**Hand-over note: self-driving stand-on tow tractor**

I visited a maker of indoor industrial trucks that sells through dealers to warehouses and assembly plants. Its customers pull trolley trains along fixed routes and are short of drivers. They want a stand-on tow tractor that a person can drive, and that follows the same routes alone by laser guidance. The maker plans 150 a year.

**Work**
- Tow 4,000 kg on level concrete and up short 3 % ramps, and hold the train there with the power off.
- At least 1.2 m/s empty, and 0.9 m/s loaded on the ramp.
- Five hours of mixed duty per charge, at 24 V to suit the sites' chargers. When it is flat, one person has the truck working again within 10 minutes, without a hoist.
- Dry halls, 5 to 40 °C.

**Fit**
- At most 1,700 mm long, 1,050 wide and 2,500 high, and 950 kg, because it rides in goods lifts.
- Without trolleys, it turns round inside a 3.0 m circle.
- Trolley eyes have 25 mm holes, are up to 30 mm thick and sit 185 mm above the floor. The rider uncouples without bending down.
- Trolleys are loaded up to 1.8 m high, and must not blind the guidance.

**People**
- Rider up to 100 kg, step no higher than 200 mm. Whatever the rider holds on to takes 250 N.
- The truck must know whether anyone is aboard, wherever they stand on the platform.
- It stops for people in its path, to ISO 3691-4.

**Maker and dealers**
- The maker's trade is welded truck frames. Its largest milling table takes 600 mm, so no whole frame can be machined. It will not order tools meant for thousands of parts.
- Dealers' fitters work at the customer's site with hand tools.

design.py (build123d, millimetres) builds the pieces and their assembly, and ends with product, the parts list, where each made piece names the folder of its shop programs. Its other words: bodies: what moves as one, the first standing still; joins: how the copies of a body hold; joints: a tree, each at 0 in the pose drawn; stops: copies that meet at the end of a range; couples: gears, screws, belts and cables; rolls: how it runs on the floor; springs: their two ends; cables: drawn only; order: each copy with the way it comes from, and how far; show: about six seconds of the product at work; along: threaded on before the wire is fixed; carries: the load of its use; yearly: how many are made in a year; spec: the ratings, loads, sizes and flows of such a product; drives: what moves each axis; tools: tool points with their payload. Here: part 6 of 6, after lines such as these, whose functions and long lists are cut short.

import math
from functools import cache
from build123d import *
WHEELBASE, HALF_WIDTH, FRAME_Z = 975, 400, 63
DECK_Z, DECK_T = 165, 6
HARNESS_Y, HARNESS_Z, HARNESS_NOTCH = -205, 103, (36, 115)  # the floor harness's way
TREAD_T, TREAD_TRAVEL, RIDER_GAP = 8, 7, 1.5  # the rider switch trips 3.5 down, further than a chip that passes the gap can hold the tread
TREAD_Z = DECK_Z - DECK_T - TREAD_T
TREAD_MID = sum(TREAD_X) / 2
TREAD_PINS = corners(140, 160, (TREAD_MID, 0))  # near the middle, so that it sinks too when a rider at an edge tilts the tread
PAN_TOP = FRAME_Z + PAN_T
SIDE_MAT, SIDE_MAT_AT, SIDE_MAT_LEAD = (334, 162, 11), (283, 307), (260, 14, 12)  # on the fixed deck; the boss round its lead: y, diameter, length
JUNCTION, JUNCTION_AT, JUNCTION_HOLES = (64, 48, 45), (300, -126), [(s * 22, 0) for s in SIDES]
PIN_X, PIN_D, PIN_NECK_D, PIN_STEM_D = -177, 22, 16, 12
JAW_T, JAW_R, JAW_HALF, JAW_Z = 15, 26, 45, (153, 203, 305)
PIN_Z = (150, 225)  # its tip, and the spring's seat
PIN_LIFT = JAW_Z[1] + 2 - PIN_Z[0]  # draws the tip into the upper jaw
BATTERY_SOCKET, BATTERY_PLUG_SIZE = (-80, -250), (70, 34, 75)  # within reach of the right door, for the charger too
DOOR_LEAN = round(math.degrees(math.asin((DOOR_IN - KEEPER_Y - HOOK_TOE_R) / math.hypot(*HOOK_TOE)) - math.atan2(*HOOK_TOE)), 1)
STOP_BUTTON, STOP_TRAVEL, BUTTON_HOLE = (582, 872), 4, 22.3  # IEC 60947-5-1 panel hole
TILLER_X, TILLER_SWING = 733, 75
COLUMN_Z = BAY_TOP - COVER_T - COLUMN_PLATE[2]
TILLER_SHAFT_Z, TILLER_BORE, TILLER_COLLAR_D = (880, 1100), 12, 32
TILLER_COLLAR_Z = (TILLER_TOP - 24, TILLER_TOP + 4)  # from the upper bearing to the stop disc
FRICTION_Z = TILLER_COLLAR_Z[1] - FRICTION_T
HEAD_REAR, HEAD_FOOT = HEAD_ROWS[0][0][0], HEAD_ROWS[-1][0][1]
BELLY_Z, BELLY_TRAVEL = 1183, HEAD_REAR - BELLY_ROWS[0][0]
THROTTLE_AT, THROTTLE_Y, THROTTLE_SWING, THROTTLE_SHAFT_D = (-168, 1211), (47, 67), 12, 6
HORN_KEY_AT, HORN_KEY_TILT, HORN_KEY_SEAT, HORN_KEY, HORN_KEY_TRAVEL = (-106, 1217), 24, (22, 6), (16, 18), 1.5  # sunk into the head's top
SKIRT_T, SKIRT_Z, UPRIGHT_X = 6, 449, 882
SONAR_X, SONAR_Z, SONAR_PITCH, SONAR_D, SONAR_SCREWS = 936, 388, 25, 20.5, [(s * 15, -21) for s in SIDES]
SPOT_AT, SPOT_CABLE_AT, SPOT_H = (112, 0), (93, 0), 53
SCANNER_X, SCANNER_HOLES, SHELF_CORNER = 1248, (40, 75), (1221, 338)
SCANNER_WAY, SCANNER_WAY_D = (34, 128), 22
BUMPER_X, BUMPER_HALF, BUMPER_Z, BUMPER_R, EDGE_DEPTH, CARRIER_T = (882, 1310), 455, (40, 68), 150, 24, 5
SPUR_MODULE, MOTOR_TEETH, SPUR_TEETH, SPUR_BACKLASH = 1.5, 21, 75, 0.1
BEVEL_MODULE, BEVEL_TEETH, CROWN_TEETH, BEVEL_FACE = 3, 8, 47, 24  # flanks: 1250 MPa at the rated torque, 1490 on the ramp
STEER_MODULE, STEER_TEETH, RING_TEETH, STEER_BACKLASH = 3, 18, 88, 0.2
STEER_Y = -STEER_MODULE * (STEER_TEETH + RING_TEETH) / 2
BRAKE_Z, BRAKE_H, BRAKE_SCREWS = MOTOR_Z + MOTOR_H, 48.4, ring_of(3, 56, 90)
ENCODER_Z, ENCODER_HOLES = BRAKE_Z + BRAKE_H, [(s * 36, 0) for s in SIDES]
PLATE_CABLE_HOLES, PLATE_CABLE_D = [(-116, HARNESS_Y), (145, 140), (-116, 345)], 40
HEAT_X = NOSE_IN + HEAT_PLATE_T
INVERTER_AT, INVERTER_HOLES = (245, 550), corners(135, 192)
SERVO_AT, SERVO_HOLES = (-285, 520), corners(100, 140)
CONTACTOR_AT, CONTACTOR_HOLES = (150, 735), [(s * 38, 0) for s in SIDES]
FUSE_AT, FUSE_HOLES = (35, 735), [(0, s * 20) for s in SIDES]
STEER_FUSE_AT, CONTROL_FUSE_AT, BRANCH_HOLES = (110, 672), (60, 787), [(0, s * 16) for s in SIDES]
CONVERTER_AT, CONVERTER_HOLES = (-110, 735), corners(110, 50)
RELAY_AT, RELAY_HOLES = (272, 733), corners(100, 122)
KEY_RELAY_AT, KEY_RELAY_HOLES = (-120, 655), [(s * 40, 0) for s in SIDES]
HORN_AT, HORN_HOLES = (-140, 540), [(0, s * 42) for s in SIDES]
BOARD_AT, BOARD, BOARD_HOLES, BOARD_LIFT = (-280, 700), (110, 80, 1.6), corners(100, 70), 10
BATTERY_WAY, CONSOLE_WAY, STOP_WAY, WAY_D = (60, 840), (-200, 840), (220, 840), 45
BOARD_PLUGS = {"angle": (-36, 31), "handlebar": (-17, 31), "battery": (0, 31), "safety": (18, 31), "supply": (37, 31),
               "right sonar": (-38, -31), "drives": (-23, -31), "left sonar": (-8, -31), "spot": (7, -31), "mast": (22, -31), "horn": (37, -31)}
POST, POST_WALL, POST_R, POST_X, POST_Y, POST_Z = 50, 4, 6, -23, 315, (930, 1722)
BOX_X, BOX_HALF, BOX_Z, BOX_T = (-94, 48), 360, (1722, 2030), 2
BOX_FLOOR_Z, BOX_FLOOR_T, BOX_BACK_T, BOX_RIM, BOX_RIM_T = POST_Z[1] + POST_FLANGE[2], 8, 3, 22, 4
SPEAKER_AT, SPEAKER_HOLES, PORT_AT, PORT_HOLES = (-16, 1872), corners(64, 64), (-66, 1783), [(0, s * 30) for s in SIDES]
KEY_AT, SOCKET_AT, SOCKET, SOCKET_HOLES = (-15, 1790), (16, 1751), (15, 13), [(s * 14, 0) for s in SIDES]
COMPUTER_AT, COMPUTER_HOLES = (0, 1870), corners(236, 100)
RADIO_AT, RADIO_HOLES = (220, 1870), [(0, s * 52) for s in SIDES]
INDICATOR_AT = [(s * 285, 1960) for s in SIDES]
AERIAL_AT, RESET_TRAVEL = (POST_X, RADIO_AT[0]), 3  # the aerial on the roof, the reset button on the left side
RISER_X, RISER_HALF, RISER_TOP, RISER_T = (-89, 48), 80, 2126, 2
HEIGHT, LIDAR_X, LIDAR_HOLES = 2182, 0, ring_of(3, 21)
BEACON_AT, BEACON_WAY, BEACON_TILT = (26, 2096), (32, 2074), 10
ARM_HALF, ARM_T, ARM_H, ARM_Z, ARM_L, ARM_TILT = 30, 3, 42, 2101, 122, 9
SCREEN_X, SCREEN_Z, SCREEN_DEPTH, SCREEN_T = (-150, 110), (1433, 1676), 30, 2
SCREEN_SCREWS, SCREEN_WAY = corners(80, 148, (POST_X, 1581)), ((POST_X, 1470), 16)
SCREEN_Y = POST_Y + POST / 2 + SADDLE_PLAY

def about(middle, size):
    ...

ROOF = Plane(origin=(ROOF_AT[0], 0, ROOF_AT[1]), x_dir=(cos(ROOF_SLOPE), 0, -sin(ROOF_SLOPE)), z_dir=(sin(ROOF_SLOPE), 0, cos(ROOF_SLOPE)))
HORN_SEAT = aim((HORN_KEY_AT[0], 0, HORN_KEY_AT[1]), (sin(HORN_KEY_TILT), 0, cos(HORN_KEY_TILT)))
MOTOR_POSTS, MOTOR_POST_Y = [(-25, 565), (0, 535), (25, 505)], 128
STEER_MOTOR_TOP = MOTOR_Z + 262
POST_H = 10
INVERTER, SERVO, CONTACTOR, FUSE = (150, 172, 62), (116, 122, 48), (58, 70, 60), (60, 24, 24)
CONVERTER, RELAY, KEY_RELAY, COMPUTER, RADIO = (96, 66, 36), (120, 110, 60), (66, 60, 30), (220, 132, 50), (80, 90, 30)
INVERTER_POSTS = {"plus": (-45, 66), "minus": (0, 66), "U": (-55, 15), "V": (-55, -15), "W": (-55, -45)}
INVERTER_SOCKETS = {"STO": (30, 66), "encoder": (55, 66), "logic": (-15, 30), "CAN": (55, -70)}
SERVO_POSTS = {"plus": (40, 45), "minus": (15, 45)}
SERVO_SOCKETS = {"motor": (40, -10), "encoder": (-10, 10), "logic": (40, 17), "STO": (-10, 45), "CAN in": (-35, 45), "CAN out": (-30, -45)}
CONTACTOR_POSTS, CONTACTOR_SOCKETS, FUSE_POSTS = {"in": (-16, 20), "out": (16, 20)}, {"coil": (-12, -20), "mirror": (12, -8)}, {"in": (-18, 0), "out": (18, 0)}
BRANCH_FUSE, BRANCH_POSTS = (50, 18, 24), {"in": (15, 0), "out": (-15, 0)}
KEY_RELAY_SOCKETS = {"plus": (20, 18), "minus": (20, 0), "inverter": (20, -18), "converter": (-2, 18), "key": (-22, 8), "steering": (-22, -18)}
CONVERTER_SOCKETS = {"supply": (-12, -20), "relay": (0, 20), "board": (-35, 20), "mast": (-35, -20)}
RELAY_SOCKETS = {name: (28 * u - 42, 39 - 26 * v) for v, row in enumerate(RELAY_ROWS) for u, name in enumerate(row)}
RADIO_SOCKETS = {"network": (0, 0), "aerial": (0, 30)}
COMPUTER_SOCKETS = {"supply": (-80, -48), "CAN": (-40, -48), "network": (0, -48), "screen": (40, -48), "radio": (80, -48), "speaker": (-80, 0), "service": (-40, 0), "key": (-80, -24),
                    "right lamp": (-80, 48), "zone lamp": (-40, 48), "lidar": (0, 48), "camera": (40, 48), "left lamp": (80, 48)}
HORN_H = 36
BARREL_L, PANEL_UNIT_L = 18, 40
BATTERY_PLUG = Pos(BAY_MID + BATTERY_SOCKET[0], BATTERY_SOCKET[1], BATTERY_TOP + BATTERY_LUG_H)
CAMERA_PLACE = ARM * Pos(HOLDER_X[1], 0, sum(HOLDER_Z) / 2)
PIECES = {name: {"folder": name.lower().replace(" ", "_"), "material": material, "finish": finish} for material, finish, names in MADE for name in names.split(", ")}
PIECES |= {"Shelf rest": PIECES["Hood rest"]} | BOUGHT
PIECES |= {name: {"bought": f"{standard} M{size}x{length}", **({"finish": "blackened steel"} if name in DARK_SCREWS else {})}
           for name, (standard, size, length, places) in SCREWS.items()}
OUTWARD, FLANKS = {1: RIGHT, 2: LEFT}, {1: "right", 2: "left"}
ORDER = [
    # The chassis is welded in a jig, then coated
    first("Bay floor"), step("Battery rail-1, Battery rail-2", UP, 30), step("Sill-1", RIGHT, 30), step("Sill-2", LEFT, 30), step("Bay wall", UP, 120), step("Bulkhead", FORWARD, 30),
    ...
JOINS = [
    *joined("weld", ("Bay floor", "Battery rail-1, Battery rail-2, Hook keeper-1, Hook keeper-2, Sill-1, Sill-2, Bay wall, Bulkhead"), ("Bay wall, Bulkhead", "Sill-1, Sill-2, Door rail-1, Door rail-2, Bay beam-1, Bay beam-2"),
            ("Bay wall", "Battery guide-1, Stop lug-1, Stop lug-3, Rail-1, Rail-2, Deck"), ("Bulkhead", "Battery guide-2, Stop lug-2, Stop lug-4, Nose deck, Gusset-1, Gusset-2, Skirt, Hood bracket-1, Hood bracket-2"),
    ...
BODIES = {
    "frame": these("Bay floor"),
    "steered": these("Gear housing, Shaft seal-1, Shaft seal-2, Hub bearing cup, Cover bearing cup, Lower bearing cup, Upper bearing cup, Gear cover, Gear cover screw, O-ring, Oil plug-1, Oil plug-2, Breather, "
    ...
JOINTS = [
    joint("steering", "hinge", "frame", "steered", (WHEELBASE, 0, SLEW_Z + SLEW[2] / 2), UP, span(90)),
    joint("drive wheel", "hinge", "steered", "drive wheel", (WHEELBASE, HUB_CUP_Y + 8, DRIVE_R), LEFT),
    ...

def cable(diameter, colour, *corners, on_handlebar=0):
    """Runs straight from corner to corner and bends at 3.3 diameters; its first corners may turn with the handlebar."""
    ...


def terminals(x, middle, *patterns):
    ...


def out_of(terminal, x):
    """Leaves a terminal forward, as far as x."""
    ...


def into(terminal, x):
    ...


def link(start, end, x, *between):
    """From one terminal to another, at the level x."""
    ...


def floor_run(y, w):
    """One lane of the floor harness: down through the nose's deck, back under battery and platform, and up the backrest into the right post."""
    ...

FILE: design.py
def up_the_mast(y, w, z):
    """The same lane, as far as a level in the box."""
    return *floor_run(y, w), (POST_X - w, y - POST_Y, z)


def handlebar_lead(colour, start, y, way, x, terminal):
    """Through the head and the hollow shaft, with a slack loop under it, and through the bulkhead at way."""
    inside, loop = [(TILLER_X + u, y, z) for u, z in (*start, (0, TILLER_SHAFT_Z[1] + 14))], 770 - 2 * y
    return cable(3.5, colour, *inside, (TILLER_X, y, loop), (TILLER_X, way[0], loop), (770, *way), (x, *way), *into(terminal, x), on_handlebar=len(inside))


FACE_X = HEAT_X + POST_H
AT_INVERTER = terminals(FACE_X + INVERTER[2], INVERTER_AT, INVERTER_POSTS, INVERTER_SOCKETS)
AT_SERVO = terminals(FACE_X + SERVO[2], SERVO_AT, SERVO_POSTS, SERVO_SOCKETS)
AT_CONTACTOR = terminals(FACE_X + CONTACTOR[2], CONTACTOR_AT, CONTACTOR_POSTS, CONTACTOR_SOCKETS)
AT_FUSE = terminals(FACE_X + FUSE[2], FUSE_AT, FUSE_POSTS)
AT_STEER_FUSE, AT_CONTROL_FUSE = [terminals(FACE_X + BRANCH_FUSE[2], at, BRANCH_POSTS) for at in (STEER_FUSE_AT, CONTROL_FUSE_AT)]
AT_CONVERTER = terminals(FACE_X + CONVERTER[2], CONVERTER_AT, CONVERTER_SOCKETS)
AT_KEY_RELAY = terminals(FACE_X + KEY_RELAY[2], KEY_RELAY_AT, KEY_RELAY_SOCKETS)
AT_RELAY = terminals(FACE_X + RELAY[2], RELAY_AT, RELAY_SOCKETS)
AT_BOARD = terminals(HEAT_X + BOARD_LIFT + BOARD[2], BOARD_AT, BOARD_PLUGS)
AT_COMPUTER = terminals(BOX_X[0] + COMPUTER[2] + POST_H, COMPUTER_AT, COMPUTER_SOCKETS)
AT_RADIO = terminals(BOX_X[0] + RADIO[2] + POST_H, RADIO_AT, RADIO_SOCKETS)
KEY_BACK = Vector(KEY_AT[0], PANEL_UNIT_L - BOX_HALF, KEY_AT[1])
LUG = Vector(-POST_H / 2, 0, 0)  # a second lead leaves a post sideways
JUNCTION_Y, MAT_LEAD_Z = about(JUNCTION_AT[1], JUNCTION[1]), (DECK_Z - SIDE_MAT_LEAD[2], PAN_TOP + 9)  # the mats' leads pass under the floor harness


def from_battery(offset, z):
    """Up from the plug, and across the bay to its way through the bulkhead."""
    plug, level = BATTERY_PLUG.position + (-offset, 0, BATTERY_PLUG_SIZE[2]), BATTERY_WAY[1] + z
    return plug, (plug.X, plug.Y, level), (plug.X, BATTERY_WAY[0] + offset, level)


def stop_lead(side, y, x, socket):
    button = Vector(STOP_BUTTON[0], side * (HALF_WIDTH - PANEL_UNIT_L), STOP_BUTTON[1])
    return cable(6, "yellow", button, (button.X, STOP_WAY[0] + y, button.Z), (700, STOP_WAY[0] + y, STOP_WAY[1]), (x, STOP_WAY[0] + y, STOP_WAY[1]), *into(AT_RELAY[socket], x))


# Rails. Battery 24 V, 320 A peak: 350 A plug, 250 A fuse, 400 A contactor (50 mm2), inverter (250 A peak; phases 35 mm2); from its posts through a 63 A fuse to the steering drive (10 mm2, 60 A peak).
#   Control 24 V, 10 A: from the main fuse through a 15 A fuse to the key relay (2.5 mm2), which the key's on contact pulls. It feeds the key inputs of both drives, which keep their logic alive
#   and precharge their links, so that the contactor closes without inrush; and the converter, which feeds safety relay, interface board and mast. 5 V, 0.1 A: the board's regulator.
# Traction motor (three phases) and the encoder's first output: the inverter. Steering motor and its encoder: the steering drive.
# Both drives, the BMS (through the plug's pilot contacts), safety relay and computer: CAN, joined on the board and terminated in inverter and computer.
# Safety relay, inputs, each of two channels: both stop buttons, safety edge, scanner, rider switch, side mats (as one loop), belly switch, the key's mode contacts; and the reset button, the contactor's mirror contact,
#   the encoder's second output, the steering drive's safe angle, and the second channels of throttle and handlebar angle, which only pass over the board.
#   Outputs: safe torque off of each drive, the contactor's coil, the brake's coil (two switches in series), and the scanner's field set.
#   Stop buttons, edge, or a mismatch of speed or steering with what is asked: torque off, contactor open, brake on. A stuck mirror contact bars the restart, which the reset button gives.
#   Scanner: its fields follow speed, steering angle and mode, and at creep speed by hand they are muted. The warning field slows the truck; the protective field stops it by the motor, then takes
#   traction torque off and drops the brake, with steering and contactor still on; it drives on by itself 2 s after the field is clear.
#   Manual: only the handlebar is obeyed, with the rider aboard and the belly switch free. Automatic: only the computer, which reads the key too, and with nobody on tread or side mats.
#   Over 20 mm of backing up in automatic: traction torque off and brake on.
# Throttle, handlebar angle, horn button and both sonars: inputs of the board; spot lamp and horn: its two MOSFETs.
# Lidar, camera, screen, radio with its aerial, voice unit, service sockets, zone lamp and indicators: ports of the computer.
# The leads end in booted lugs or latched, keyed plugs, and are sleeved and tied every 300 mm; these are not drawn
CABLES = [
    # Power
    cable(12, "red", *from_battery(-12, 0), (955, BATTERY_WAY[0] - 12, BATTERY_WAY[1]), *into(AT_FUSE["in"], 955)),
    cable(12, "black", *from_battery(12, 0), (992, BATTERY_WAY[0] + 12, BATTERY_WAY[1]), *into(AT_INVERTER["minus"], 992)),
    cable(12, "red", *link(AT_FUSE["out"], AT_CONTACTOR["in"], 955)),
    cable(12, "red", *link(AT_CONTACTOR["out"], AT_INVERTER["plus"], 954)),
    *[cable(11, "orange", *out_of(AT_INVERTER[phase], WHEELBASE + x), (WHEELBASE + x, MOTOR_POST_Y, z)) for phase, (x, z) in zip("UVW", MOTOR_POSTS)],
    cable(7, "red", lug := AT_INVERTER["plus"] + LUG + (0, 0, 8), (lug.X, lug.Y, STEER_FUSE_AT[1]), *into(AT_STEER_FUSE["in"], lug.X)),
    cable(7, "red", *out_of(AT_STEER_FUSE["out"], 908), (915, -90, 690), *into(AT_SERVO["plus"], 930)),
    cable(7, "black", lug := AT_INVERTER["minus"] + LUG + (0, 0, 8), (lug.X, lug.Y, 639), (920, 168, 677), (936, -52, 677), *into(AT_SERVO["minus"], 933)),
    *[cable(d, colour, *out_of(AT_SERVO[socket], WHEELBASE), (WHEELBASE, AT_SERVO[socket].Y, z), (WHEELBASE, STEER_Y - 48, z))
      for d, colour, socket, z in ((8, "orange", "motor", STEER_MOTOR_TOP - 48), (6, "green", "encoder", STEER_MOTOR_TOP - 15))],
    cable(6, "green", (WHEELBASE - 8, 40, ENCODER_Z + 16), (WHEELBASE - 8, 100, ENCODER_Z + 16), (1015, 230, 660), *into(AT_INVERTER["encoder"], 985)),
    # Control supply
    cable(4, "red", lug := AT_FUSE["out"] + LUG + (0, 0, 8), lug + (0, 0, 10), (end := AT_CONTROL_FUSE["in"] + LUG - (0, 0, 8)) - (0, 0, 10), end),
    cable(4, "red", *link(AT_CONTROL_FUSE["out"], AT_KEY_RELAY["plus"], 903, (903, -30, 775))),
    cable(4, "black", lug := AT_INVERTER["minus"] + LUG - (0, 0, 8), (lug.X, lug.Y, 592), (lug.X, 150, 592), (875, 140, 638), (875, -20, 638), *into(AT_KEY_RELAY["minus"], 905)),
    cable(5, "grey", *link(AT_KEY_RELAY["converter"], AT_CONVERTER["supply"], 905)),
    cable(4, "red", *out_of(AT_KEY_RELAY["inverter"], 900), (890, 0, 627), (900, 130, 627), *into(AT_INVERTER["logic"], 935)),
    cable(4, "red", *link(AT_KEY_RELAY["steering"], AT_SERVO["logic"], 915, (915, -215, 570))),
    cable(5, "grey", *out_of(AT_CONVERTER["relay"], 915), (915, -60, 800), (925, 170, 795), *into(AT_RELAY["supply"], 930)),
    cable(5, "grey", *link(AT_CONVERTER["board"], AT_BOARD["supply"], 905)),
    # CAN
    cable(5, "purple", *link(AT_BOARD["drives"], AT_SERVO["CAN in"], 918)),
    cable(5, "purple", *out_of(AT_SERVO["CAN out"], 920), (920, -315, 400), (880, -150, 405), (866, -80, 400), (866, 150, 400), (935, 300, 400), *into(AT_INVERTER["CAN"], 935)),
    cable(5, "purple", *from_battery(0, 13), (890, BATTERY_WAY[0], BATTERY_WAY[1] + 13), (890, -275, 795), *into(AT_BOARD["battery"], 890)),
    cable(6, "yellow", *out_of(AT_BOARD["safety"], 940), (940, -100, 790), (935, 170, 785), *into(AT_RELAY["board"], 940)),
    # Safety outputs
    cable(5, "yellow", *link(AT_RELAY["coil"], AT_CONTACTOR["coil"], 930)),
    cable(4, "yellow", *link(AT_RELAY["mirror"], AT_CONTACTOR["mirror"], 930)),
    cable(5, "yellow", *link(AT_RELAY["inverter"], AT_INVERTER["STO"], 935)),
    cable(5, "yellow", *out_of(AT_RELAY["steering"], 1020), (1020, 0, 740), (960, -250, 660), *into(AT_SERVO["STO"], 950)),
    cable(5, "black", (WHEELBASE, 64, BRAKE_Z + 35), (WHEELBASE, 110, BRAKE_Z + 35), (985, 190, 660), *into(AT_RELAY["brake"], 968)),
    # Safety inputs
    stop_lead(-1, -8, 975, "right stop"),
    stop_lead(1, 8, 950, "left stop"),
    cable(6, "yellow", (SCANNER_X - 42, *SCANNER_WAY), (1135, *SCANNER_WAY), *[(WHEELBASE + PLATE_CABLE_HOLES[1][0], PLATE_CABLE_HOLES[1][1], z) for z in (260, 420)], (1040, 320, 480),
          (1030, 330, 700), *into(AT_RELAY["scanner"], 990)),
    cable(5, "yellow", end := Vector(BUMPER_X[0], BUMPER_HALF - EDGE_DEPTH / 2, sum(BUMPER_Z) / 2), (859, end.Y, end.Z), (859, 345, end.Z), (859, 345, 670), (935, 348, 680), *into(AT_RELAY["edge"], 935)),
    cable(6, "green", (WHEELBASE + 8, 40, ENCODER_Z + 16), (WHEELBASE + 8, 80, ENCODER_Z + 16), (1030, 200, 700), *into(AT_RELAY["encoder"], 1020)),
    handlebar_lead("yellow", [(HEAD_REAR + 20, 1187), (-90, 1178)], 3.7, (STOP_WAY[0], STOP_WAY[1] - 12), 924, AT_RELAY["belly"]),
    cable(5, "yellow", *out_of(AT_RELAY["rider"], 1030), (1020, 0, 770), (920, -190, 680), (875, -196, 560), *floor_run(9, 0)[:2],
          (320, HARNESS_Y + 9, HARNESS_Z), (320, JUNCTION_Y[0], HARNESS_Z)),  # eight cores, for rider switch and side mats
    cable(5, "yellow", (320, JUNCTION_Y[1], PAN_TOP + 25), (320, 0, PAN_TOP + 25), (TREAD_MID + 32, 0, PAN_TOP + 25)),
    cable(5, "yellow", *[(SIDE_MAT_AT[0], -SIDE_MAT_LEAD[0], z) for z in MAT_LEAD_Z], (SIDE_MAT_AT[0], JUNCTION_Y[0], MAT_LEAD_Z[1])),
    cable(5, "yellow", *[(SIDE_MAT_AT[0], SIDE_MAT_LEAD[0], z) for z in MAT_LEAD_Z], (322, 180, MAT_LEAD_Z[1]), (322, JUNCTION_Y[1], MAT_LEAD_Z[1])),
    cable(5, "yellow", *out_of(AT_RELAY["key"], 930), (989, 55, 739), (919, -133, 647), (893, -153, 550), *up_the_mast(4.5, 7, 1755), (POST_X - 7, -262, 1755),
          (KEY_AT[0] - 5, -262, KEY_AT[1]), KEY_BACK - (5, 0, 0)),
    cable(4, "yellow", *out_of(AT_RELAY["reset"], 1050), (1045, 0, 706), (925, -205, 660), (870, -213, 580), *up_the_mast(-9, 0, 1769), (-23, -257, 1750), (-30, 239, 1771),
          (KEY_AT[0], 280, KEY_AT[1]), (KEY_AT[0], -KEY_BACK.Y, KEY_AT[1])),
    # Interface board
    handlebar_lead("grey", [(THROTTLE_AT[0] + 2, THROTTLE_AT[1] - 12), (THROTTLE_AT[0] + 2, 1184), (-90, 1178)], -3.7, (CONSOLE_WAY[0] + 6, CONSOLE_WAY[1] - 6), 903, AT_BOARD["handlebar"] + (0, 2, 0)),
    handlebar_lead("grey", [tuple((HORN_SEAT * Pos(0, 0, -depth)).position)[::2] for depth in (HORN_KEY[1], 40)], 0, (CONSOLE_WAY[0] - 6, CONSOLE_WAY[1] - 6), 912, AT_BOARD["handlebar"] - (0, 2, 0)),
    cable(5, "grey", (TILLER_X - 42, 0, COLUMN_Z - 9), (665, 0, COLUMN_Z - 9), (665, CONSOLE_WAY[0], CONSOLE_WAY[1] + 8), (920, CONSOLE_WAY[0], CONSOLE_WAY[1] + 8), (920, -312, 790), *into(AT_BOARD["angle"], 920)),
    cable(5, "grey", *out_of(AT_BOARD["right sonar"], 900), (SONAR_X, -348, 669), (SONAR_X, -348, SONAR_Z), (SONAR_X, SKIRT_T + 22 - HALF_WIDTH, SONAR_Z)),

    cable(5, "grey", *out_of(AT_BOARD["left sonar"], 950), (1000, -325, 669), (1010, -325, SONAR_Z), (1100, -130, SONAR_Z), (1100, 130, SONAR_Z), (SONAR_X, 335, SONAR_Z), (SONAR_X, HALF_WIDTH - SKIRT_T - 22, SONAR_Z)),
    cable(5, "black", *[ROOF.from_local_coords((*SPOT_CABLE_AT, z)) for z in (SPOT_H - 41, -30)], (960, -273, 770), *into(AT_BOARD["spot"], 960)),
    cable(4, "black", *link(AT_BOARD["horn"], Vector(HEAT_X + HORN_H, *HORN_AT), 910)),
    # Mast
    cable(7, "black", *out_of(AT_CONVERTER["mast"], 905), (916, -155, 682), (875, -202, 496), *up_the_mast(-4.5, 7, 1755), (-34, -256, 1778), *into(AT_COMPUTER["supply"], -5)),
    cable(6, "purple", *out_of(AT_BOARD["mast"], 892), (892, -255, 625), (853, -212, 600), *up_the_mast(-4.5, -7, 1773), (8, -250, 1773), (8, -40, 1773), *into(AT_COMPUTER["CAN"], 8)),
    cable(4, "grey", *out_of(AT_KEY_RELAY["key"], 899), (892, -162, 643), (878, -167, 614), *up_the_mast(4.5, -7, 1757), (KEY_AT[0] + 5, -280, 1757), (KEY_AT[0] + 5, -280, KEY_AT[1]), KEY_BACK + (5, 0, 0)),
    cable(4, "grey", KEY_BACK + (0, 0, 6), (KEY_AT[0], -295, KEY_AT[1] + 6), (-15, -200, 1846), *into(AT_COMPUTER["key"], -15)),
    cable(6, "black", *out_of(AT_COMPUTER["screen"], -5), (-5, 40, 1765), (POST_X, POST_Y - 10, 1765), (POST_X, POST_Y - 10, SCREEN_WAY[0][1]), (POST_X, SCREEN_Y + SCREEN_T, SCREEN_WAY[0][1])),
    cable(6, "blue", *link(AT_COMPUTER["radio"], AT_RADIO["network"], -10)),
    cable(5, "black", *out_of(AT_RADIO["aerial"], AERIAL_AT[0]), (*AERIAL_AT, BOX_Z[1] - BARREL_L)),
    cable(6, "blue", *out_of(AT_COMPUTER["network"], 28), (28, 0, 1770), (SOCKET_AT[0], -280, SOCKET_AT[1]), (SOCKET_AT[0], BOX_T + 22 - BOX_HALF, SOCKET_AT[1])),
    cable(6, "black", *out_of(AT_COMPUTER["service"], 10), (10, -140, 1846), (PORT_AT[0], -220, PORT_AT[1]), (PORT_AT[0], 20 - BOX_HALF, PORT_AT[1])),
    cable(5, "black", *out_of(AT_COMPUTER["speaker"], SPEAKER_AT[0]), (SPEAKER_AT[0], 22 - BOX_HALF, SPEAKER_AT[1])),
    *[cable(5, "black", *link(AT_COMPUTER[socket], Vector(BOX_X[0] - BOX_BACK_T + PANEL_UNIT_L, *at), -10)) for socket, at in zip(("right lamp", "left lamp"), INDICATOR_AT)],
    cable(6, "blue", *out_of(AT_COMPUTER["lidar"], LIDAR_X), (LIDAR_X, 0, RISER_TOP - 10)),
    cable(5, "black", *out_of(AT_COMPUTER["camera"], 25), (25, 0, ARM_Z), (RISER_X[1] + 20, 0, ARM_Z), (CAMERA_PLACE * Pos(-30, 0, 0)).position, CAMERA_PLACE.position),
    cable(5, "black", *out_of(AT_COMPUTER["zone lamp"], 12), (BEACON_WAY[0], -40, BEACON_WAY[1]), (BEACON_WAY[0], -RISER_HALF, BEACON_WAY[1])),
]

product = {
    "name": "Automated indoor tow tractor, 4000 kg",
    "yearly": 150,
    "pieces": PIECES,
    "bodies": BODIES,
    "joins": JOINS,
    "joints": JOINTS,
    "stops": [
        {"joint": "handlebar", "at": -TILLER_SWING, "between": ["Stop disc-1", "Stop pin-1"]},
        {"joint": "handlebar", "at": TILLER_SWING, "between": ["Stop disc-1", "Stop pin-2"]},
        {"joint": "belly button", "at": BELLY_TRAVEL, "between": ["Belly button-1", "Handlebar head-1"]},
        *[{"joint": side + " door", "at": DOOR_LEAN, "between": [f"Door hook-{2 * n}", f"Hook keeper-{n}"]} for n, side in FLANKS.items()],
        {"joint": "tread", "at": 0, "between": ["Tread plate-1", "Deck-1"]},
        {"joint": "tread", "at": TREAD_TRAVEL, "between": ["Tread pin-1", "Floor pan-1"]},
        {"joint": "hitch pin", "at": 0, "between": ["Eye nut-1", "Hitch top-1"]},
        {"joint": "hitch pin", "at": PIN_LIFT, "between": ["Hitch pin-1", "Hitch top-1"]},
    ],
    "couples": [
        {"follows": "upright shaft", "drive": "drive wheel", "ratio": -CROWN_TEETH / BEVEL_TEETH, "between": ["Bevel pinion-1", "Crown wheel-1"]},  # spiral teeth, drawn straight
        {"follows": "rotor", "drive": "upright shaft", "ratio": -SPUR_TEETH / MOTOR_TEETH, "between": ["Motor pinion-1", "Spur gear-1"]},
        {"follows": "steering pinion", "drive": "steering", "ratio": -RING_TEETH / STEER_TEETH, "between": ["Steering pinion-1", "Ring gear-1"]},
    ],
    # Traction: 10 N m (peak 21) x 21 x 0.92, and 2440 rpm at 1.4 m/s; the train asks 110 N m on the level and 272 on a 3% ramp,
    # which it climbs at its loaded speed of 1 m/s: 2.6 kW at the motor, 140 A.
    # Steering: 68 N m (peak 97) x 4.9 x 0.95 at 50 rpm; at a standstill the tyre asks 110
    "drives": [
        {"joint": "drive wheel", "by": ["Traction motor-1", "Traction rotor-1"], "rated": 190, "peak": 400, "speed": 700, "brake": True, "with": "steering"},
        {"joint": "steering", "by": ["Steering motor-1", "Steering shaft-1"], "rated": 300, "peak": 450, "speed": 60},
    ],
    "rolls": {"along": [1, 0, 0], "wheels": [["drive wheel", "Drive tyre-1"], ["right wheel", "Rear tyre-1"], ["left wheel", "Rear tyre-2"]], "driven_by": "drive wheel"},
    "springs": [{"copy": "Hitch spring-1", "from": ["hitch pin", [PIN_X, 0, PIN_Z[1]]], "to": ["frame", [PIN_X, 0, JAW_Z[2]]]},
                *[{"copy": f"Tread spring-{n}", "from": ["frame", [x, y, PAN_TOP]], "to": ["tread", [x, y, TREAD_Z]]} for n, (x, y) in enumerate(TREAD_PINS, 1)],
                {"copy": "Friction spring-1", "from": ["frame", [TILLER_X, 0, TILLER_COLLAR_Z[0]]], "to": ["frame", [TILLER_X, 0, FRICTION_Z]]}],
    "cables": CABLES,
    "order": ORDER,
    "tools": [{"on": "Mat-1", "at": [TREAD_MID, 0, DECK_Z], "payload_kg": 100}],
    "carries": [{"on": ["Mat-1"], "newtons": 1000}, {"on": ["Hitch pin-1"], "newtons": 2000, "way": [-1, 0, 0]}],  # the rider; 4000 kg drawn up a 3% grade
    "show": [
        {"move": {"hitch pin": PIN_LIFT, "tread": TREAD_TRAVEL}, "seconds": 0.6},
        {"move": {"drive wheel": -120}, "seconds": 0.9},
        {"move": {"hitch pin": 0}, "seconds": 0.5},
        {"move": {"drive wheel": 300, "throttle": THROTTLE_SWING}, "seconds": 1.6},
        {"move": {"steering": 60, "handlebar": 50, "throttle": 0}, "seconds": 1},
        {"move": {"steering": -60, "handlebar": -50}, "seconds": 2},
        {"move": {"steering": 0, "handlebar": 0, "tread": 0}, "seconds": 1},
    ],
    "spec": {"size": [1513, 910, 2182], "grams": 820000, "volts": 24, "watts": 900, "run_hours": 5, "loads": [{"joint": "drive wheel", "newton_metres": 272}, {"joint": "handlebar", "newtons": 250}]},
}
